Subject: Frame for our 5-inch racing drones

Hello,

We run a flying school and hire out first-person-view racing quadcopters. Beginners crash them several times a day, usually on damp grass. We need about 1,000 bare frames a year, to which we fit our own electronics.

The frame takes 127 mm propellers and measures 224 mm between diagonally opposite motors. Each motor pulls up to 15 N. Boards and battery together weigh 5 N. The bare frame should stay under 100 g and fit a case compartment 220 x 220 x 50 mm.

It must accept what we stock:
- Motors up to 29 mm across, with M3 threads on 16 to 19 mm circles and a 7 mm shaft clip.
- Boards 36 mm square, with M3 holes at 30.5 or 20 mm. A stack is 26 mm tall, and its gyroscope dislikes vibration.
- A camera 19 mm wide and high, with two M2 side screws and a 14 mm lens. The body reaches 6 mm ahead of the screws and 7.5 mm behind. We set it anywhere from 25 to 45 degrees upward.
- A video antenna with a 6.5 mm stem and two receiver antennas in 3 mm tubes. They should point at least 25 degrees upward at the back, the receiver pair at least 40 degrees apart.
- A battery underneath on a 20 mm strap, with two 4.5 mm lead cores.

In a head-on hit on a gate, the frame should touch before the motor does. Students' wiring gets chafed, and a bare wire touching the frame must not short the battery. When a crash breaks the frame, our staff should mend it beside the track within ten minutes, using one key for the frame and leaving the boards in place. Any soldering is our job and comes on top.

We can pay 40 dollars for a complete frame and 4 dollars in parts for a usual repair. The repair matters more to us, because there will be many.

Regards,
Fleet manager

The designer's answer:

**What the school's day does to a frame**

Two load cases matter. In flight, each motor lifts 15 N at the end of its arm, against 5 N of boards and battery in the middle. In a crash the load has no clear ceiling, so I plan for broken arms. That makes the four-dollar repair the strongest line in the brief.

A frame cut in one piece has the fewest screws, but one broken arm scraps it. I choose four separate arms. Front and rear differ in length, and each arm is symmetrical through its thickness, so turning it over fits it to the other side. The school stocks two kinds of spare.

**Where the motors go**

A square layout on a 224 mm diagonal puts neighbouring motors 158 mm apart. I set the front pair 138 mm apart and the rear pair 166 mm, with 166 mm along each side; that is a handling choice to be flown. The tightest gap between propellers is in front: 137.8 - 127 = 10.8 mm.

**What the arms are made of**

Carbon laminate is the obvious choice, being far stiffer and stronger. But thick carbon sheet is dear and wears cutters, which works against a four-dollar arm. It also conducts, and this customer has chafed wires. Aluminium conducts too, and at about twice the density of phenolic it would take the frame past 100 g at these thicknesses. I take phenolic laminate for arms and plates. It is cheap, insulates, and doesn't screen the antennas. The price is stiffness and crash strength.

The arm is 6 mm thick with an 8 mm shank. The worst section is at the outer root bolt of the rear arm, 70 mm from the motor. There the moment is 15 x 70 = 1,050 N mm, and the section less its hole has a modulus of about 35 mm³, so the stress is 30 MPa. Phenolic laminate breaks in bending at roughly 100 MPa. A 4 mm arm would see about 67 MPa and bend about 6 mm.

At 6 mm, stiffness is 3EI/L³ = 3 x 7,000 x 140 / 70³ = 8.6 N/mm, so full thrust bends the arm 1.7 mm. With 40 g of motor and propeller it rings near √(8,600/0.04)/2π = 74 Hz. That is low for a racer. Arms of 12 mm would cure it but add roughly 30 g, which breaks the mass limit. I draw the softer arm for a first test, but the question stays open: if it flies badly, the arms have to be carbon, sleeved against bare wires.

Along the arm, the guard runs 19.6 mm past the motor axis, 5.1 mm beyond a 29 mm motor. Straight ahead, 43.5 degrees off that line, the front arm still reaches 15.2 mm, against the motor's 14.5. A guard of 18.1 mm would reach only about 14.2 mm there. Three radial slots cover the 16 to 19 mm circles; I leave out the fourth screw and its lobe to save mass.

**Holding an arm so that it comes off again**

Each root lies between a 3 mm bottom plate and a 2 mm clamp plate, on two M3 bolts from below. The thrust becomes a couple: on the front arm, 15 x 66.5 / 12.5 = 80 N at the inner bolt and 95 N at the outer. One bolt with a locating tab would save a screw, but the tab would be a small piece of brittle laminate. Holes of 3.1 mm leave the arm little room to swing.

The outer bolt ends in a press nut in the clamp plate, so nobody holds a spanner. The inner bolt passes 11 mm of laminate and enters a standoff by 5 mm, so the same bolt also carries the upper deck. All eight take a 2 mm key.

**Boards, battery and leads**

The boards hang on four silicone grommets, because soft arms and a gyroscope are a poor match. A steel spacer inside each grommet stops the nut and limits the squeeze to 0.35 mm per flange. The lower flange sits in a counterbore, and the stack screw's head stays 1.2 mm above the plane of the arm bolts' heads. In a crash these could pierce a battery that rests on them and start a fire, so a 4 mm TPU pad, open over each bolt and stack screw, holds it 2.35 mm clear. Two studs press the pad into the bottom plate.

The 20 mm pattern has plain holes, without damping, and screws in them crowd the strap. For these boards an adapter plate comes in the box: 2 mm phenolic, 36 mm square, with 3.1 mm holes in both patterns. It lies on the stack nuts, held by 10 mm stack screws and 1.8 mm thin nuts. Four aluminium M3 x 12 wafer head screws with ordinary nuts carry the boards on it; steel ones would bring the frame to the mass limit.

From the stack nut to the top plate there is 32.2 mm for the 26 mm stack. That follows from standoffs of 28 mm. Shorter ones of 25 mm would leave 29.2 mm, too little for a stack on the adapter plate, which adds 4.4 mm with its nuts.

The strap crosses the bottom plate at its waist, under the lowest board, with 22.1 mm between grommets. The battery's cores come up behind the tail and run forward over the rear clamp plate, where a cable tie takes a yank on the plug. Slots in the bottom plate would be shorter, but the battery lies 4 mm below them and would crush a 4.5 mm core.

**Camera and antennas in soft pieces**

A rigid camera bracket would pass every knock to the lens. I use a TPU mount that is pushed down the front standoffs and trapped under the top plate, so it needs no screws of its own. Its bay has a radius of 11.3 mm, against √(6² + 9.5²) = 11.2 mm to the camera's front corners. The sill slopes at 20 degrees, and a notch in the top plate lets the lens look up.

The antenna mount is also TPU, under the tail of the top plate on two M2.5 screws. Its bores are 0.2 to 0.3 mm under size and stretch onto the antennas. The middle socket rises 30 degrees, and the two beside it splay 22 degrees each way.

**Making a thousand**

Arms and plates are routed from sheet. Blanking dies would cut faster, but they cost money for each outline and tend to crack thick phenolic at the edge. Routing asks for rounded inside corners, and none in the plates is tighter than 0.9 mm. Standoffs are turned from 7075 and anodised against the wet grass. The two mounts are injection moulded with 1 degree of draft. Printing would avoid the tools, but moulding repeats the gripping bores better. I estimate about 5.50 dollars each including tools, a large slice of the 40. The battery pad is moulded too, and its tool comes on top.

**Assembly and the trackside repair**

Grommets, spacers and stack screws go into the bottom plate first. The right arm of a pair is laid on, covered by its clamp plate and bolted half a turn loose; the left arm then slides in lengthwise. The bolts are drawn to 0.8 N m with removable threadlocker. The camera mount follows, then the covers of the rear standoffs, the top plate with the antenna mount already on it, and four countersunk screws. The battery pad is pressed in last.

To change an arm, staff take off the battery, undo two bolts, ease the neighbour's bolts half a turn and slide the arm out. The standoff stays on the top plate.

**Check against the brief**

- Diagonal and propellers: met, 224 mm with 10.8 mm at the tightest gap between propellers, and √(57.2² + 39²) - 63.5 = 5.7 mm from a front one to the camera mount.
- Compartment: met, about 200 x 194 x 48 mm over guards, battery pad and antenna screws, against 220 x 220 x 50 mm.
- Mass under 100 g: estimated at 91 g with the pad and covers on, and about 7 g more with the adapter plate and its screws; to be weighed. The missing front bumpers come on top: they have 100 - 98 = 2 g between them, and if they weigh more, other pieces must get lighter.
- 15 N per motor with 5 N aboard: to be tested. The arms see 30 MPa. The bottom plate is the worst place. If it alone carried both front motors against a load at the centre, 2 x 15 x 84.8 = 2,540 N mm would give 47 MPa in the 36 x 3 mm at mid-length, and about 53 in the section through the front grommet seats. Windows would save under 2 g but leave 19 x 3 mm and 89 MPa, so this plate has none. The top plate and a spread-out battery relieve it, but I won't claim a margin before a load test.
- Motors and board patterns: met, with slots for 16 to 19 mm circles, a 7.6 mm hole for the 7 mm shaft clip, and board holes at 30.5 and 20 mm. Stack height: met, 32.2 mm, or 32.2 - 4.4 = 27.8 mm on the adapter plate. There the thin nuts end only 2.4 - 1.8 = 0.6 mm below a 36 mm board, and parts on its underside could touch them. Nylon washers of 1 mm on the ordinary nuts make that 1.6 mm and leave 26.8 mm for the stack; to be tested with the school's boards.
- Lead cores: to be tested with the school's battery. Behind the tail the covered standoffs leave 23 - 7.3 = 15.7 mm for two cores of 4.5 mm. Neither core may run between battery and plate, since one crushed there can burn.
- Strap: met with boards on the 30.5 mm pattern, 22.1 mm for a 20 mm strap. Screws in the 20 mm holes would leave 17 mm between them, so a 20 mm strap would bunch. On the adapter plate it is met for those boards too: the strap passes below the plate's screw heads, in 3.75 - 0.8 = 2.95 mm. The model shows the frame without this plate.
- Gyroscope vibration: to be tested. The 74 Hz arms may force gentle control settings, and boards on the 20 mm pattern get no damping without the adapter plate.
- Camera, 25 to 45 degrees: to be tested. The sill is cut for 20. Near 32 degrees the upper front edge of a square-cornered body would clear the top plate by less than 0.1 mm on 25 mm standoffs; those of 28 mm leave about 3 mm.
- Antennas: met. The middle one rises 30 degrees, the others about 27.6, against 25, and those two stand 44 degrees apart, against 40. Their grip is to be tested.
- Frame before motor: met only when the frame flies level into a flat gate square on, where the front guard stands 15.2 - 14.5 = 0.7 mm ahead of a 29 mm motor. Missed nose-down, as a racer flies at speed: the motor stands above the arm, and an edge 15 mm up passes the guard beyond atan(0.7/15) = 2.7 degrees. Each front guard needs a TPU bumper as tall as the motor; this has to be worked out, and the model doesn't have it. A blow from the side can also reach the motor.
- No short through the frame: met for one bare wire on an arm, plate, bolt or standoff, since laminate parts each bolt, with whatever is screwed to it, from the next. Two bare wires on one rear standoff would short, so silicone tubes cover these standoffs up to the antenna mount; the 9.5 mm above the tubes stay bare. To be tested on the stack screws: if the boards ground them, their nuts and ends need covers too.
- Damp grass: to be tested. Cut phenolic edges take up some water.
- Trackside repair: for an arm, one 2 mm key, with the boards in place; the ten minutes are to be tested, as is whether the standoffs stay still while their bolts are undone. The same key serves the top plate and the antenna mount, since M2.5 socket cap screws join them; button heads would need a second key. Missed for a broken bottom plate, which takes the boards off with it. I'd ask the school whether that may wait for the workshop. If not, the stack needs a carrier of its own that stays behind when the plate comes off; this has to be worked out, and the model doesn't have it.
- 40 and 4 dollars: not costed. Before release, the complete frame and a spare arm with its bolts have to be priced at 1,000 frames a year.

The main weakness is crash strength. By proportion, about 50 N at a rear motor breaks the arm. The school will use spares, and the design relies on their being cheap, which isn't shown yet. Crash trials must tell how many arms a day's flying breaks; if that costs the school too much, the arms need a tougher laminate.

The frame can't be released before it has the front bumpers, has been priced and has passed these tests, nor before the school has answered about the bottom plate.

design.py (build123d, millimetres) builds the pieces and their assembly, and ends with product, the parts list, where each made piece names the folder of its shop programs. Its other words: bodies: what moves as one, the first standing still; joins: how the copies of a body hold; order: each copy with the way it comes from, and how far; carries: the load of its use; yearly: how many are made in a year; spec: the ratings, loads, sizes and flows of such a product.

FILE: design.py
"""Frame of a 5-inch racing quadcopter, 224 mm. The nose points to -y; the origin lies under the middle of the board stack."""
import math

from build123d import *


# Thicknesses and levels
BOTTOM_T, ARM_T, CLAMP_T, STANDOFF_H, TOP_T = 3, 6, 2, 28, 2.5
BATTERY_PAD_T = 4  # holds the battery clear of the bolt heads
BUTTON = {3: (5.7, 1.65, 2)}  # ISO 7380 heads: diameter, height, key
CAP = (4.5, 2.5, 2)  # the same of an ISO 4762 M2.5 head, which takes the bolts' key
Z_BOTTOM = BATTERY_PAD_T  # the frame stands on its battery pad
Z_ARM = Z_BOTTOM + BOTTOM_T
Z_CLAMP = Z_ARM + ARM_T
Z_DECK = Z_CLAMP + CLAMP_T
Z_TOP = Z_DECK + STANDOFF_H

# Layout of the right side. A post is an arm's inner bolt, which carries a standoff
FRONT_POST, REAR_POST = (14.5, -27.5), (11.5, 35)
FRONT_HEADING, REAR_HEADING = -46.5, 32.5  # of the arms, from +x
FRONT_PITCH, REAR_PITCH = 12.5, 14.5  # inner bolt to outer bolt
FRONT_REACH, REAR_REACH = 66.5, 70  # outer bolt to motor
BOLT_HOLE = 3.1  # close on M3, so that an arm can't swing
LEAD_IN = 0.3  # where bolts, press nuts and standoffs enter
OUTER_BOLT_L, INNER_BOLT_L = 12, 16

# Arms. Outlines are corners (x, y, radius); the pad's lie about the motor's axis
ARM_W, ARM_CHAMFER = 8, 0.5
ROOT_W, ROOT_END_W, ROOT_END, ROOT_R = 9.4, 7.6, 6, 3.2
ROOT_FLARE, ROOT_BLEND = 8, 30  # the run-out of the root under the clamp plate
PAD = [(-15.4, -ARM_W / 2, 12), (-7.3, -12, 4.2), (0, -7.1, 7), (8.4, -12, 3.6), (12.2, -4, 6), (19.6, -2.3, 2.2),
       (19.6, 2.6, 2.2), (4.4, 3.9, 22), (-7.4, 11.9, 3.8), (-15.4, ARM_W / 2, 12)]
SHAFT_HOLE = 7.6
MOTOR_CIRCLES, MOTOR_SLOT, MOTOR_ANGLES = (16, 19), 3.1, (135, 225, 315)  # 22xx and 23xx motors: M3 on circles of 16 to 19

# Bottom plate and clamp plates: the right half of each outline, from nose to tail
EAR_W, EAR_END, EAR_R = 9.8, 5.2, 3.8  # round each outer bolt
BOTTOM_NOSE = [(0, -26.3, 16)]
BOTTOM_SIDE = [(18.6, -24.8, 10), (20.5, -15, 8), (16.1, 0, 42), (20.7, 15.3, 8), (18.2, 21.6, 10), (20.4, 34, 14)]
BOTTOM_TAIL = [(0, 33.3, 14)]
STACK_PITCH, SMALL_STACK_PITCH = 30.5, 20  # standard board patterns, M3
GROMMET_HOLE, GROMMET_SEAT, GROMMET_SEAT_DEPTH = 5.5, 7.6, 1.5
BATTERY_PAD = [(14, -23.5, 1.5), (14, -19.5, 1.5), (6, -19.5, 1.5), (6, -6, 1.5), (16, -6, 1.5), (16, 6, 1.5),
               (6, 6, 1.5), (6, 19.5, 1.5), (11, 19.5, 1.5), (11, 31, 1.5)]  # under the bottom plate, clear of every screw head
PAD_STUDS, PAD_STUD_D, PAD_STUD_H = [(0, -21.5), (0, 25)], BOLT_HOLE + 0.2, 2.8  # pressed into the bottom plate
FRONT_CLAMP_NOSE = [(8.8, -33, 2)]
FRONT_CLAMP_TAIL = [(15.2, -22.9, 10), (0, -21.9, 80)]
REAR_CLAMP_NOSE = [(0, 31.8, 20), (11, 29.4, 9)]
REAR_CLAMP_TAIL = [(13, 41.6, 2.5), (9.9, 42.3, 1.2), (8.4, 45.2, 2), (4.6, 45.2, 2), (3.2, 42.5, 1.5)]
TIE_SLOT_AT, TIE_SLOT = (6.5, 41.8), (4.2, 1.8)  # takes a small cable tie
PRESS_HOLE = 4.2  # square-edged, so that the nut's whole head bears; the lead-in is on the nut

# Top plate: right halves
TOP_NOSE, NOSE_CORNER, NOTCH_R = -36.7, 0.5, 7.8
TOP_OUTLINE = [(14.4, TOP_NOSE, NOSE_CORNER), (20.4, -27.8, 5), (12.3, -9, 65), (10.4, 18, 62), (17.4, 36.6, 5), (11.4, 40.8, 5), (0, 34.7, 10)]
TOP_WINDOWS = [
    [(0, -20.9, 18), (11.8, -24, 2.6), (7.6, -7, 60), (6.5, 5.9, 0.9), (0, -5.4, 0.2)],
    [(0, -0.6, 0.9), (6.6, 10, 1.5), (6.6, 16.2, 0.9), (0, 5.3, 0.2)],
    [(0, 9.6, 0.9), (7.3, 21.3, 6), (8.4, 30, 1.2), (4, 27.1, 3), (0, 29.8, 2.4)],
]
ANTENNA_SCREW_AT, ANTENNA_SCREW_HOLE, ANTENNA_SCREW_L = (4, 31.7), 2.6, 8
SUNK_HEAD, SUNK_L = 6, 8  # DIN 7991 M3

# Standoff
STANDOFF_D, STANDOFF_WAIST, STANDOFF_GRIP, STANDOFF_TAPER, STANDOFF_CHAMFER = 5.6, 4.8, 4.5, 2.5, 0.3
STANDOFF_THREAD, TAP_DRILL = 8, 2.5  # depth of the threads and the bore between them

DRAFT = 1
PLATE_GAP = 0.1  # to the edge of the top plate

# Camera mount, with z from the clamp plate
CHEEK_R, CHEEK_KNEE, CHEEK_BLEND, CHEEK_TIP = 4.8, (14.2, TOP_NOSE), 20, (11.3, -47)
SLEEVE_BORE, SLEEVE_WAIST = STANDOFF_D - 0.2, STANDOFF_D - 0.5  # stretched onto the standoffs' knurls
SLEEVE_H = STANDOFF_H + 0.2  # the top plate nips it
NOSE_AT, BROW_R, CHIN_R, NOSE_ROUND = (-45.8, 15.5), 15, 17, 0.7  # the foremost point, and the arcs above and below it
CROWN = NOSE_AT[1] + BROW_R
CAMERA_W, CAMERA_AT = 19.4, (-32, 13.7)  # 19 mm micro camera on two M2 side screws, which draw the cheeks onto it
BAY_R, CHIN = 11.3, -36.3  # clears a body that ends 6 ahead of its screws and 7.5 behind them, up to 55 degrees of tilt
LENS_W, LENS_SILL, LEAST_TILT = 15, 7.1, 20  # the sill slopes with a 14 mm lens at its least tilt, so far below its axis
CAMERA_HOLE, CAMERA_HEAD, CAMERA_TRAVEL = 2.2, 4.4, 1  # the head's recess opens onto the standoff; a shorter camera moves forward
CAMERA_WALL = 2.4  # under the screw's head

# Antenna mount, with z from the underside of the top plate
BLOCK, BLOCK_H, BLOCK_ROUND = [(0, 28.8, 4), (4.2, 27.4, 6), (8.3, 28.6, 1.5), (8.3, 45, 1.5)], 8.5, 0.8
BLOCK_TOE, BLOCK_BACK = 28.4, 37.5  # where its toe and back are cut off square to the sockets
SOCKET_END, SOCKET_RISE, SOCKET_D, SOCKET_L = (48.9, -0.3), 30, 12.6, 15
TUBE_ASIDE, TUBE_BEHIND, TUBE_SPLAY, TUBE_D, TUBE_L = 8.9, 2.4, 22, 7, 10.5  # from the end of the socket
MOUTH_ROUND, SOCKET_BLEND = 0.6, 0.6
MOUTH_LEAD = 0.6  # leads an antenna into its bore
STEM_D, ANTENNA_TUBE_D = 6.5, 3  # the video antenna's stem (an SMA barrel is 6.35), and the receiver's antenna tubes
SOCKET_BORE, SOCKET_DEPTH, COAX_HOLE = STEM_D - 0.3, 9, 4  # stretches onto the stem; its U.FL plug passes the hole
TUBE_BORE, TUBE_DEPTH, WIRE_HOLE, WIRE_DEPTH = ANTENNA_TUBE_D - 0.2, 7.5, 2, 13  # stretches onto the tube
LEAD_POCKET_AT, LEAD_POCKET = (33.2, -4.2), (12.6, 5.2)  # the three leads run straight out through it
NUT_FLOOR, NUT_GRIP, MOUNT_HOLE = 2.7, 0.1, 2.7  # pockets that grip the nuts, and clearance for M2.5

# Bought pieces
GROMMET_D, GROMMET_H = 8.4, 1.7
GROMMET_FOOT, GROMMET_BORE = 7.2, 3.9  # the flange in the seat, and the bore that grips the spacer
SPACER_D, SPACER_BORE, SPACER_L = 4, 3.1, 4  # the stack nut tightens on it, and squeezes the grommet no further
Z_SPACER = Z_BOTTOM + (BOTTOM_T + GROMMET_H - SPACER_L) / 2
STACK_SCREW_L = 16  # takes the lowest board; those above stand on their own M3 male-female pillars
WAFER = (7, 0.8, 1.5)  # the stack screw's head (diameter, height, key): wider than the plate's hole, and clear of the battery
NUTS = {3: (5.5, 2.4), 2.5: (5, 2)}  # ISO 4032: across flats, height
COVER_BORE, COVER_D, COVER_H = 5.4, 7.3, STANDOFF_H - BLOCK_H - 1  # 5 x 7 tube, drawn stretched onto a rear standoff; it ends below the antenna mount
PRESS_NUT_H = 1.6
PRESS_KNURL, PRESS_NUT_SHANK = PRESS_HOLE + 0.1, 1.8  # over the knurl; the shank ends short of the arm

DOWN = (Align.CENTER, Align.CENTER, Align.MAX)
UP = (Align.CENTER, Align.CENTER, Align.MIN)
FLIP = Rot(180, 0, 0)


def along(post, heading, ahead, aside=0):
    """The point so far along an arm from its post, and so far to its left."""
    c, s = math.cos(math.radians(heading)), math.sin(math.radians(heading))
    return post[0] + ahead * c - aside * s, post[1] + ahead * s + aside * c


def pair(*points):
    """Each point, and its twin on the left side."""
    return [(side * x, y) for x, y in points for side in (1, -1)]


def square(pitch):
    return pair((pitch / 2, -pitch / 2), (pitch / 2, pitch / 2))


def ear(post, heading, pitch):
    return [(*along(post, heading, pitch + EAR_END, side * EAR_W / 2), EAR_R) for side in (-1, 1)]


FRONT_BOLT = along(FRONT_POST, FRONT_HEADING, FRONT_PITCH)
REAR_BOLT = along(REAR_POST, REAR_HEADING, REAR_PITCH)
FRONT_EAR = ear(FRONT_POST, FRONT_HEADING, FRONT_PITCH)
REAR_EAR = ear(REAR_POST, REAR_HEADING, REAR_PITCH)
MOTORS = pair(along(FRONT_BOLT, FRONT_HEADING, FRONT_REACH), along(REAR_BOLT, REAR_HEADING, REAR_REACH))
POSTS, OUTER_BOLTS = pair(FRONT_POST, REAR_POST), pair(FRONT_BOLT, REAR_BOLT)
STACK, SMALL_STACK = square(STACK_PITCH), square(SMALL_STACK_PITCH)


def rounded(corners):
    """A face through corners (x, y, radius), anticlockwise."""
    with BuildSketch() as face:
        with BuildLine():
            FilletPolyline([c[:2] for c in corners], radius=[c[2] for c in corners], close=True)
        make_face()
    return face.sketch


def symmetric(half):
    """The same, from the corners of the right half."""
    return rounded(half + [(-x, y, r) for x, y, r in reversed(half) if x])


def arm(pitch, reach):
    """Along +x from the inner bolt. Both faces are chamfered, so it is turned over for the other side."""
    motor = pitch + reach
    root = [(-ROOT_END, ROOT_END_W / 2, ROOT_R), (pitch, ROOT_W / 2, ROOT_BLEND), (pitch + ROOT_FLARE, ARM_W / 2, ROOT_BLEND)]
    outline = rounded([(x, -y, r) for x, y, r in root] + [(motor + x, y, r) for x, y, r in PAD] + root[::-1])
    with BuildPart() as part:
        extrude(outline, ARM_T)
        chamfer(part.edges().filter_by(Plane.XY), ARM_CHAMFER)
        with BuildSketch():
            with Locations((motor, 0)):
                Circle(SHAFT_HOLE / 2)
            for angle in MOTOR_ANGLES:
                with Locations(along((motor, 0), angle, sum(MOTOR_CIRCLES) / 4)):
                    SlotCenterToCenter((MOTOR_CIRCLES[1] - MOTOR_CIRCLES[0]) / 2, MOTOR_SLOT, rotation=angle)
        extrude(amount=ARM_T, mode=Mode.SUBTRACT)
        with Locations((0, 0), (pitch, 0)), Locations(Pos(0, 0, ARM_T), FLIP):
            CounterSinkHole(BOLT_HOLE / 2, BOLT_HOLE / 2 + LEAD_IN, counter_sink_angle=90)
    return part.part


def make_front_arm():
    return arm(FRONT_PITCH, FRONT_REACH)


def make_rear_arm():
    return arm(REAR_PITCH, REAR_REACH)


def make_bottom_plate():
    outline = symmetric(BOTTOM_NOSE + FRONT_EAR + BOTTOM_SIDE + REAR_EAR + BOTTOM_TAIL)
    with BuildPart() as part:
        extrude(outline, BOTTOM_T)
        with Locations(SMALL_STACK + PAD_STUDS):
            Hole(BOLT_HOLE / 2)
        with Locations(POSTS + OUTER_BOLTS), Locations(FLIP):
            CounterSinkHole(BOLT_HOLE / 2, BOLT_HOLE / 2 + LEAD_IN, counter_sink_angle=90)
        with Locations(STACK):
            Hole(GROMMET_HOLE / 2)
            Cylinder(GROMMET_SEAT / 2, GROMMET_SEAT_DEPTH, align=UP, mode=Mode.SUBTRACT)  # the grommet's foot lies flush
    return part.part


def make_battery_pad():
    """z = 0 on the bottom plate's lower face."""
    outline = symmetric(BATTERY_PAD)
    with BuildPart() as part:
        extrude(outline, BATTERY_PAD_T, dir=(0, 0, -1))
        with Locations(PAD_STUDS):
            Cylinder(PAD_STUD_D / 2, PAD_STUD_H, align=UP)
        chamfer(part.edges().filter_by(GeomType.CIRCLE).group_by(Axis.Z)[-1], LEAD_IN)
    return part.part


def make_front_clamp_plate():
    outline = symmetric(FRONT_CLAMP_NOSE + FRONT_EAR + FRONT_CLAMP_TAIL)
    with BuildPart() as part:
        extrude(outline, CLAMP_T)
        with Locations(pair(FRONT_POST)):
            Hole(BOLT_HOLE / 2)
        with Locations(pair(FRONT_BOLT)):
            Hole(PRESS_HOLE / 2)
    return part.part


def make_rear_clamp_plate():
    outline = symmetric(REAR_CLAMP_NOSE + REAR_EAR + REAR_CLAMP_TAIL)
    with BuildPart() as part:
        extrude(outline, CLAMP_T)
        with BuildSketch():
            with Locations(pair(TIE_SLOT_AT)):
                SlotOverall(*TIE_SLOT, rotation=90)
        extrude(amount=CLAMP_T, mode=Mode.SUBTRACT)
        with Locations(pair(REAR_POST)):
            Hole(BOLT_HOLE / 2)
        with Locations(pair(REAR_BOLT)):
            Hole(PRESS_HOLE / 2)
    return part.part


def make_top_plate():
    outline, windows = symmetric(TOP_OUTLINE), [symmetric(half) for half in TOP_WINDOWS]
    with BuildPart() as part:
        with BuildSketch() as plan:
            add(outline)
            with Locations((0, TOP_NOSE)):
                Circle(NOTCH_R, mode=Mode.SUBTRACT)  # the lens looks up through it
            fillet(plan.vertices().group_by(Axis.Y)[0].sort_by(Axis.X)[1:3], NOSE_CORNER)
            add(windows, mode=Mode.SUBTRACT)
        extrude(amount=TOP_T)
        with Locations([(x, y, TOP_T) for x, y in POSTS]):
            CounterSinkHole(BOLT_HOLE / 2, SUNK_HEAD / 2, counter_sink_angle=90)
        with Locations(pair(ANTENNA_SCREW_AT)):
            Hole(ANTENNA_SCREW_HOLE / 2)
    return part.part


def make_standoff():
    """Waisted, with a grip at each end."""
    # The lathe knurls both grips; they are drawn smooth
    grip, waist = STANDOFF_D / 2, STANDOFF_WAIST / 2
    half = [(1.5, 0), (grip - STANDOFF_CHAMFER, 0), (grip, STANDOFF_CHAMFER), (grip, STANDOFF_GRIP), (waist, STANDOFF_GRIP + STANDOFF_TAPER)]
    bore = [(TAP_DRILL / 2, STANDOFF_THREAD), (1.5, STANDOFF_THREAD)]
    with BuildPart() as part:
        with BuildSketch(Plane.XZ):
            Polygon(*half, *[(r, STANDOFF_H - z) for r, z in (bore + half)[::-1]], *bore, align=None)
        revolve(axis=Axis.Z)
    return part.part


def cheek_plan():
    """The right half of the camera mount from above, before it is hollowed."""
    x, y = FRONT_POST
    shoulder = along(FRONT_POST, -30, CHEEK_R)
    with BuildSketch() as plan:
        with BuildLine():
            Polyline(CHEEK_TIP, (0, CHEEK_TIP[1]), (0, y), (x - CHEEK_R, y))
            ThreePointArc((x - CHEEK_R, y), (x, y + CHEEK_R), shoulder)
            FilletPolyline(shoulder, CHEEK_KNEE, CHEEK_TIP, radius=CHEEK_BLEND)
        make_face()
    return plan.sketch


def camera_bay():
    """The room that the camera tilts in. It widens toward the rear, where the camera enters."""
    with BuildPart() as room:
        with BuildSketch(Plane.YZ):
            with Locations(CAMERA_AT):
                Circle(BAY_R)
            with Locations((CHIN, 0)):
                Rectangle(CHIN_R, CROWN, align=(Align.MIN, Align.MIN))
        extrude(amount=CAMERA_W, both=True)
        with BuildSketch():
            side = [along((CAMERA_W / 2, CAMERA_AT[0]), 90 - DRAFT, ahead) for ahead in (-CHIN_R, CHIN_R)]
            Polygon(*side, *[(-x, y) for x, y in reversed(side)], align=None)
        extrude(amount=CROWN, mode=Mode.INTERSECT)
    return room.part


def lens_slot():
    """The U that the lens looks through."""
    centre = (0, LENS_W / 2 - LENS_SILL)
    foot = along(centre, -DRAFT, LENS_W / 2)
    top = along(foot, 90 - DRAFT, CROWN)
    with BuildPart() as room:
        with BuildSketch(Plane((0, *CAMERA_AT), x_dir=(1, 0, 0), z_dir=Vector(0, -1, 0).rotate(Axis.X, -LEAST_TILT))):
            with BuildLine():
                Polyline(foot, top, (-top[0], top[1]), (-foot[0], foot[1]))
                ThreePointArc((-foot[0], foot[1]), (0, -LENS_SILL), foot)
            make_face()
        extrude(amount=CROWN)
    return room.part


def camera_screw_slot():
    """Through the right cheek, with the recess for the screw's head."""
    with BuildPart() as room:
        for start, d in (CAMERA_W / 2 - 1, CAMERA_HOLE), (CAMERA_W / 2 + CAMERA_WALL, CAMERA_HEAD):
            with BuildSketch(Plane.YZ.offset(start)):
                with Locations((CAMERA_AT[0] - CAMERA_TRAVEL / 2, CAMERA_AT[1])):
                    SlotCenterToCenter(CAMERA_TRAVEL, d)
            extrude(amount=2 * CHEEK_R)
    return room.part


def make_camera_mount():
    """Two cheeks that are pushed down the front standoffs, joined by a chin."""
    x, y = FRONT_POST
    nose, high = NOSE_AT
    plan, bay, slot, screw = cheek_plan(), camera_bay(), lens_slot(), camera_screw_slot()
    with BuildPart() as part:
        extrude(plan, CROWN, dir=(0, 0, 1))
        with BuildSketch(Plane.YZ):
            with BuildLine():
                brow = CenterArc((nose + BROW_R, high), BROW_R, 90, 90)
                chin = CenterArc((nose + CHIN_R, high), CHIN_R, 180, 90)
                Polyline(chin @ 1, (0, high - CHIN_R), (0, CROWN), brow @ 0)
            make_face()
        extrude(amount=2 * x, both=True, mode=Mode.INTERSECT)
        add(slot, mode=Mode.SUBTRACT)
        with Locations((0, TOP_NOSE - PLATE_GAP, SLEEVE_H)):  # the top plate lies behind the horns
            Box(4 * x, CHIN_R, TOP_T, align=(Align.CENTER, Align.MIN, Align.MIN), mode=Mode.SUBTRACT)
        add(bay, mode=Mode.SUBTRACT)
        front = part.faces().filter_by(GeomType.CYLINDER).filter_by(lambda f: f.radius in (BROW_R, CHIN_R))
        fillet([e for f in front for e in f.edges() if e.geom_type != GeomType.LINE and e.center().X > 1 and e.length > 1], NOSE_ROUND)
        with BuildSketch(Plane.XZ.offset(-y).shift_origin((x, y, 0))):
            Polygon((0, 0), (STANDOFF_D / 2 + LEAD_IN, 0), (SLEEVE_BORE / 2, 2 * LEAD_IN), (SLEEVE_WAIST / 2, high),
                    (SLEEVE_BORE / 2, SLEEVE_H), (0, SLEEVE_H), align=None)
        revolve(axis=Axis((x, y, 0), (0, 0, 1)), mode=Mode.SUBTRACT)
        add(screw, mode=Mode.SUBTRACT)
        mirror(about=Plane.YZ)
    return part.part


def mouth(side):
    """The plane of an antenna socket's end: 0 the middle one, 1 and -1 those beside it. Its z points out along the antenna."""
    fan = Plane((0, *SOCKET_END), x_dir=(1, 0, 0), z_dir=Vector(0, 1, 0).rotate(Axis.X, SOCKET_RISE))
    return Plane(fan.location * Pos(side * TUBE_ASIDE, 0, -abs(side) * TUBE_BEHIND) * Rot(0, side * TUBE_SPLAY, 0))


def pocket(corners, roof):
    """A room under the antenna mount's block, about a point of its roof. Its back falls away square to the sockets, so that the core draws."""
    wider, longer = (SOCKET_D * math.tan(math.radians(angle)) for angle in (DRAFT, SOCKET_RISE + DRAFT))
    half = max(x for x, y in corners)
    with BuildPart() as room:
        with BuildSketch(Plane(roof)):
            Polygon(*corners, align=None)
        with BuildSketch(Plane(roof).offset(-SOCKET_D)):
            Polygon(*[(x * (1 + wider / half), y + longer * (y > 0)) for x, y in corners], align=None)
        loft(ruled=True)
    return room.part


def antenna_pockets():
    """One for each nut, and one that the leads come out into."""
    hexagon = [along((0, 0), angle, (NUTS[2.5][0] - NUT_GRIP) / math.sqrt(3)) for angle in range(30, 360, 60)]
    x, y = (size / 2 for size in LEAD_POCKET)
    return [pocket([(x, y), (-x, y), (-x, -y), (x, -y)], (0, *LEAD_POCKET_AT)), *[pocket(hexagon, (*at, -NUT_FLOOR)) for at in pair(ANTENNA_SCREW_AT)]]


def socket_bore():
    """The bore that grips the video antenna, and the hole that takes its lead straight on."""
    with BuildPart() as room:
        with BuildSketch(Plane.XZ):
            Polygon((0, 0), (0, -SOCKET_L), (COAX_HOLE / 2, -SOCKET_L), (COAX_HOLE / 2, -SOCKET_DEPTH), (SOCKET_BORE / 2, -SOCKET_DEPTH),
                    (SOCKET_BORE / 2, -MOUTH_LEAD), (SOCKET_BORE / 2 + MOUTH_LEAD, 0), align=None)
        revolve(axis=Axis.Z)
    return mouth(0) * room.part


def antenna_moulding():
    """A socket for the video antenna between two for the receiver's, on a block under the top plate's tail."""
    block, plate, rooms = symmetric(BLOCK), symmetric(TOP_OUTLINE), [*antenna_pockets(), socket_bore()]
    with BuildPart() as sockets:
        with Locations(mouth(0)):
            Cylinder(SOCKET_D / 2, SOCKET_L, align=DOWN)
        fillet(sockets.edges().filter_by(GeomType.CIRCLE), MOUTH_ROUND)
        with Locations(mouth(1), mouth(-1)):
            Cylinder(TUBE_D / 2, TUBE_L, align=DOWN)
        fillet(sockets.edges().filter_by(GeomType.BSPLINE).filter_by(lambda e: e.length > TUBE_D), SOCKET_BLEND)
    with BuildPart() as part:
        extrude(block, BLOCK_H, dir=(0, 0, -1))
        draft(part.faces().sort_by(Axis.Z)[1:-1], Plane.XY.offset(-BLOCK_H), DRAFT)
        fillet(part.edges().group_by(Axis.Z)[-1], BLOCK_ROUND)
        split(bisect_by=Plane((0, BLOCK_TOE, -BLOCK_H), z_dir=Vector(0, 1, 0).rotate(Axis.X, SOCKET_RISE)))
        split(bisect_by=Plane((0, BLOCK_BACK, 0), z_dir=Vector(0, -1, 0).rotate(Axis.X, SOCKET_RISE + DRAFT)))
        split(bisect_by=Plane((0, *SOCKET_END), z_dir=Vector(0, 0, 1).rotate(Axis.X, SOCKET_RISE)))
        add(sockets.part)
        extrude(Pos(0, PLATE_GAP) * plate, TOP_T, dir=(0, 0, 1), mode=Mode.SUBTRACT)
        add(rooms, mode=Mode.SUBTRACT)
    return part.part


def make_antenna_mount():
    """The moulding, with the holes that lie askew to its mould drilled."""
    moulding = antenna_moulding()
    with BuildPart() as part:
        add(moulding)
        with Locations(mouth(1), mouth(-1)):
            CounterSinkHole(TUBE_BORE / 2, TUBE_BORE / 2 + MOUTH_LEAD, TUBE_DEPTH, 90)
            Hole(WIRE_HOLE / 2, WIRE_DEPTH)
        with Locations(pair(ANTENNA_SCREW_AT)):
            Hole(MOUNT_HOLE / 2, NUT_FLOOR)
    return part.part


def button_screw(d, length):
    head, high, key = BUTTON[d]
    with BuildPart() as part:
        with BuildSketch(Plane.XZ):
            with BuildLine():
                Polyline((0.7 * key, high), (0, high), (0, -length), (0.4 * d, -length), (d / 2, 0.1 * d - length), (d / 2, 0), (head / 2, 0), (head / 2, 0.15 * high))
                RadiusArc((head / 2, 0.15 * high), (0.7 * key, high), -0.55 * head)
            make_face()
        revolve(axis=Axis.Z)
        with BuildSketch(Plane.XY.offset(high)):
            RegularPolygon(key / 2, 6, major_radius=False)
        extrude(amount=-0.65 * high, mode=Mode.SUBTRACT)
    return part.part


def make_outer_bolt():
    return button_screw(3, OUTER_BOLT_L)


def make_inner_bolt():
    return button_screw(3, INNER_BOLT_L)


def socket_screw(d, length, head, high, key):
    with BuildPart() as part:
        Cylinder(head / 2, high, align=UP)
        Cylinder(d / 2, length, align=DOWN)
        rims = part.edges().filter_by(GeomType.CIRCLE).sort_by(Axis.Z)
        chamfer([rims[0], rims[-1]], LEAD_IN)
        with BuildSketch(Plane.XY.offset(high)):
            RegularPolygon(key / 2, 6, major_radius=False)
        extrude(amount=-key, mode=Mode.SUBTRACT)
    return part.part


def make_stack_screw():
    return socket_screw(3, STACK_SCREW_L, *WAFER)


def make_stack_spacer():
    with BuildPart() as part:
        Cylinder(SPACER_D / 2, SPACER_L, align=UP)
        chamfer(part.edges().filter_by(GeomType.CIRCLE), 0.1)
        Hole(SPACER_BORE / 2)
    return part.part


def make_standoff_cover():
    with BuildPart() as part:
        Cylinder(COVER_D / 2, COVER_H, align=UP)
        Hole(COVER_BORE / 2)
    return part.part


def make_antenna_screw():
    return socket_screw(2.5, ANTENNA_SCREW_L, *CAP)


def make_top_screw():
    with BuildPart() as part:
        with BuildSketch(Plane.XZ):
            Polygon((0, 0), (0, -SUNK_L), (1.2, -SUNK_L), (1.5, 0.3 - SUNK_L), (1.5, 1.5 - SUNK_HEAD / 2), (SUNK_HEAD / 2, 0), align=None)
        revolve(axis=Axis.Z)
        with BuildSketch():
            RegularPolygon(1, 6, major_radius=False)
        extrude(amount=-1.2, mode=Mode.SUBTRACT)
    return part.part


def hexagon_nut(d, flats, high):
    with BuildPart() as part:
        with BuildSketch(Plane.XZ):
            Polygon((d / 2, 0), (0.48 * flats, 0), (0.6 * flats, 0.07 * flats), (0.6 * flats, high - 0.07 * flats), (0.48 * flats, high), (d / 2, high), align=None)
        revolve(axis=Axis.Z)
        with BuildSketch():
            RegularPolygon(flats / 2, 6, major_radius=False)
        extrude(amount=high, mode=Mode.INTERSECT)
    return part.part


def make_stack_nut():
    return hexagon_nut(3, *NUTS[3])


def make_antenna_nut():
    return hexagon_nut(2.5, *NUTS[2.5])


def make_press_nut():
    head = hexagon_nut(3, NUTS[3][0], 2 * PRESS_NUT_H)
    with BuildPart() as part:
        add(Pos(0, 0, -PRESS_NUT_H) * head)
        split(bisect_by=Plane.XY)  # flat underneath
        Cylinder(PRESS_KNURL / 2, PRESS_NUT_SHANK, align=DOWN)  # its knurl is drawn smooth
        chamfer(part.edges().sort_by(Axis.Z)[0], LEAD_IN)
        Hole(1.5)
    return part.part


def make_grommet():
    """z = 0 on the plate's upper face."""
    with BuildPart() as part:
        Cylinder(GROMMET_D / 2, GROMMET_H, align=UP)
        with Locations((0, 0, GROMMET_SEAT_DEPTH - BOTTOM_T)):
            Cylinder(GROMMET_FOOT / 2, GROMMET_SEAT_DEPTH, align=DOWN)
        fillet(part.edges().filter_by(GeomType.CIRCLE), 0.5)
        Cylinder(GROMMET_HOLE / 2, BOTTOM_T - GROMMET_SEAT_DEPTH, align=DOWN)
        Hole(GROMMET_BORE / 2)
    return part.part


def arm_places(post, heading, over):
    """Right and left; the side named by over lies on its back."""
    return [Pos(side * post[0], post[1], Z_ARM) * Rot(0, 0, 90 + side * (heading - 90)) * (Pos(0, 0, ARM_T) * FLIP if side == over else Pos()) for side in (1, -1)]


if __name__ == "__main__":
    front_arm, rear_arm, standoff, grommet = make_front_arm(), make_rear_arm(), make_standoff(), make_grommet()
    outer_bolt, inner_bolt, stack_screw = make_outer_bolt(), make_inner_bolt(), make_stack_screw()
    top_screw, antenna_screw, stack_spacer = make_top_screw(), make_antenna_screw(), make_stack_spacer()
    press_nut, stack_nut, antenna_nut = make_press_nut(), make_stack_nut(), make_antenna_nut()
    standoff_cover = make_standoff_cover()
    assembly = Compound(children=[
        Pos(0, 0, Z_BOTTOM) * make_bottom_plate(),  # Bottom plate-1
        *[place * front_arm for place in arm_places(FRONT_POST, FRONT_HEADING, -1)],  # Front arm
        *[place * rear_arm for place in arm_places(REAR_POST, REAR_HEADING, 1)],  # Rear arm
        Pos(0, 0, Z_CLAMP) * make_front_clamp_plate(),  # Front clamp plate-1
        Pos(0, 0, Z_CLAMP) * make_rear_clamp_plate(),  # Rear clamp plate-1
        *[Pos(x, y, Z_DECK) * press_nut for x, y in OUTER_BOLTS],  # Press nut
        *[Pos(x, y, Z_BOTTOM) * FLIP * outer_bolt for x, y in OUTER_BOLTS],  # Outer bolt
        *[Pos(x, y, Z_BOTTOM) * FLIP * inner_bolt for x, y in POSTS],  # Inner bolt
        *[Pos(x, y, Z_DECK) * standoff for x, y in POSTS],  # Standoff
        *[Pos(x, y, Z_ARM) * grommet for x, y in STACK],  # Grommet
        *[Pos(x, y, Z_SPACER) * stack_spacer for x, y in STACK],  # Stack spacer
        *[Pos(x, y, Z_SPACER) * FLIP * stack_screw for x, y in STACK],  # Stack screw
        *[Pos(x, y, Z_SPACER + SPACER_L) * stack_nut for x, y in STACK],  # Stack nut
        Pos(0, 0, Z_DECK) * make_camera_mount(),  # Camera mount-1
        *[Pos(x, y, Z_DECK) * standoff_cover for x, y in pair(REAR_POST)],  # Standoff cover
        Pos(0, 0, Z_TOP) * make_top_plate(),  # Top plate-1
        *[Pos(x, y, Z_TOP + TOP_T) * top_screw for x, y in POSTS],  # Top screw
        Pos(0, 0, Z_TOP) * make_antenna_mount(),  # Antenna mount-1
        *[Pos(x, y, Z_TOP + TOP_T) * antenna_screw for x, y in pair(ANTENNA_SCREW_AT)],  # Antenna screw
        *[Pos(x, y, Z_TOP - NUT_FLOOR) * FLIP * Rot(0, 0, 30) * antenna_nut for x, y in pair(ANTENNA_SCREW_AT)],  # Antenna nut
        Pos(0, 0, Z_BOTTOM) * make_battery_pad(),  # Battery pad-1
    ])


def copies(piece, *numbers):
    return [f"{piece}-{n}" for n in numbers or (1, 2, 3, 4)]


def m3(male, start, end):
    return {"male": male, "d": 3, "pitch": 0.5, "from": [0, 0, start], "to": [0, 0, end]}


def arm_steps(end, heading, right):
    """One pair of arms under its clamp plate. Each bolt gets its thread at once; the left arm slides in while the right one's are half a turn loose."""
    def bolts(n):
        return [{"put": copies("Outer bolt", n), "from": BELOW, "travel": 16},
                {"put": copies("Inner bolt", n), "from": BELOW, "travel": 20},
                {"put": copies("Standoff", n), "from": ABOVE, "travel": 10}]

    return [{"group": f"{end} clamp", "steps": [{"put": [f"{end} clamp plate-1"]}, {"put": copies("Press nut", right, right + 1), "from": ABOVE, "travel": 5}]},
            {"put": [f"{end} arm-1"], "from": ABOVE, "travel": 18},
            {"put": [f"@{end} clamp"], "from": ABOVE, "travel": 12},
            *bolts(right),
            {"put": [f"{end} arm-2"], "from": [*along((0, 0), 180 - heading, 1), 0], "travel": 30},
            *bolts(right + 1)]


CARBON = {"material": "phenolic laminate", "finish": "#5c5c5e plastic"}
SOFT = {"material": "TPU", "finish": "#f0202a plastic"}
ABOVE, BELOW = [0, 0, 1], [0, 0, -1]
THRUST = 15  # newtons of one 5-inch rotor at full throttle

# The frame is sold without motors, boards, camera or battery: it has no joints, drives, supply rails or cables.
product = {
    "name": "FPV racing quadcopter frame, 224 mm",
    "yearly": 1000,
    "pieces": {
        "Bottom plate": {"folder": "bottom_plate", **CARBON},
        "Front arm": {"folder": "front_arm", **CARBON},
        "Rear arm": {"folder": "rear_arm", **CARBON},
        "Front clamp plate": {"folder": "front_clamp_plate", **CARBON},
        "Rear clamp plate": {"folder": "rear_clamp_plate", **CARBON},
        "Top plate": {"folder": "top_plate", **CARBON},
        "Standoff": {"folder": "standoff", "material": "aluminium 7075-T6", "finish": "black anodised",
                     "threads": [m3(False, 0, STANDOFF_THREAD), m3(False, STANDOFF_H, STANDOFF_H - STANDOFF_THREAD)]},
        "Camera mount": {"folder": "camera_mount", **SOFT},
        "Antenna mount": {"folder": "antenna_mount", **SOFT},
        "Battery pad": {"folder": "battery_pad", **SOFT},
        "Outer bolt": {"bought": f"ISO7380 M3x{OUTER_BOLT_L}", "material": "steel", "finish": "nickel"},
        "Inner bolt": {"bought": f"ISO7380 M3x{INNER_BOLT_L}", "material": "steel", "finish": "nickel"},
        "Stack screw": {"bought": f"wafer head socket screw M3x{STACK_SCREW_L}, head {WAFER[0]} x {WAFER[1]}", "material": "aluminium 7075-T6",
                        "finish": "red anodised", "threads": [m3(True, 0, -STACK_SCREW_L)]},
        "Stack spacer": {"bought": f"spacer tube for M3, {SPACER_D} x {SPACER_BORE} x {SPACER_L}", "material": "stainless steel 304", "finish": "stainless steel"},
        "Stack nut": {"bought": "ISO4032 M3", "finish": "stainless steel"},
        "Top screw": {"bought": f"DIN 7991 countersunk socket screw M3x{SUNK_L}, 12.9", "material": "steel", "finish": "nickel",
                      "threads": [m3(True, 1.5 - SUNK_HEAD / 2, -SUNK_L)]},
        "Antenna screw": {"bought": f"ISO4762 M2.5x{ANTENNA_SCREW_L}", "finish": "stainless steel",
                          "threads": [{**m3(True, 0, -ANTENNA_SCREW_L), "d": 2.5, "pitch": 0.45}]},
        "Antenna nut": {"bought": "ISO4032 M2.5", "finish": "stainless steel"},
        "Press nut": {"bought": "hexagon press nut M3, knurled shank for a 4.2 mm hole", "material": "steel", "finish": "nickel",
                      "threads": [m3(False, PRESS_NUT_H, -PRESS_NUT_SHANK)]},
        "Grommet": {"bought": "silicone damping grommet for a 5.5 mm hole and a 4 mm spacer, 1.5 mm panel", "material": "silicone", "finish": "#d8323c rubber"},
        "Standoff cover": {"bought": f"silicone tube 5 x 7, cut to {COVER_H} mm", "material": "silicone", "finish": "#d8323c rubber"},
    },
    "bodies": {"frame": []},
    "joins": [[nut, "Front clamp plate-1", "press"] for nut in copies("Press nut", 1, 2)]
    + [[nut, "Rear clamp plate-1", "press"] for nut in copies("Press nut", 3, 4)]
    + [[grommet, "Bottom plate-1", "snap"] for grommet in copies("Grommet")]
    + [["Camera mount-1", standoff, "press"] for standoff in copies("Standoff", 1, 2)]
    + [["Standoff cover-1", "Standoff-3", "press"], ["Standoff cover-2", "Standoff-4", "press"], ["Battery pad-1", "Bottom plate-1", "press"]],
    # Arm bolts are drawn to 0.8 N m. They, the top screws and the stack nuts get removable threadlocker, which no join names
    "order": [
        {"put": ["Bottom plate-1"]},
        {"put": copies("Grommet"), "from": ABOVE, "travel": 8},  # the smaller flange squeezes through
        {"put": copies("Stack spacer"), "from": ABOVE, "travel": 8},
        *[step for n in (1, 2, 3, 4) for step in ({"put": copies("Stack screw", n), "from": BELOW, "travel": 20},
                                                  {"put": copies("Stack nut", n), "from": ABOVE, "travel": 15})],
        *arm_steps("Front", FRONT_HEADING, 1),
        *arm_steps("Rear", REAR_HEADING, 3),
        {"put": ["Camera mount-1"], "from": ABOVE, "travel": 30},
        {"put": copies("Standoff cover", 1, 2), "from": ABOVE, "travel": 30},
        {"group": "top", "steps": [
            {"put": ["Antenna mount-1"]},
            {"put": copies("Antenna nut", 1, 2), "from": BELOW, "travel": 15},
            {"put": ["Top plate-1"], "from": ABOVE, "travel": 10},
            {"put": copies("Antenna screw", 1, 2), "from": ABOVE, "travel": 12},
        ]},
        {"put": ["@top"], "from": ABOVE, "travel": 25},
        {"put": copies("Top screw"), "from": ABOVE, "travel": 12},
        {"put": ["Battery pad-1"], "from": BELOW, "travel": 10},
    ],
    "carries": [{"on": ["Bottom plate-1"], "newtons": 5}],  # boards and a 6-cell battery
    "spec": {
        "grams": 91,
        "size": [200, 194, None],
        "mates": [["Bottom plate-1", f"holes {STACK_PITCH}"], ["Bottom plate-1", f"holes {SMALL_STACK_PITCH}"]],
        "loads": [{"on": name, "newtons": THRUST, "way": ABOVE, "at": [x, y, Z_CLAMP]}
                  for name, (x, y) in zip(copies("Front arm", 1, 2) + copies("Rear arm", 1, 2), MOTORS)],
    },
}
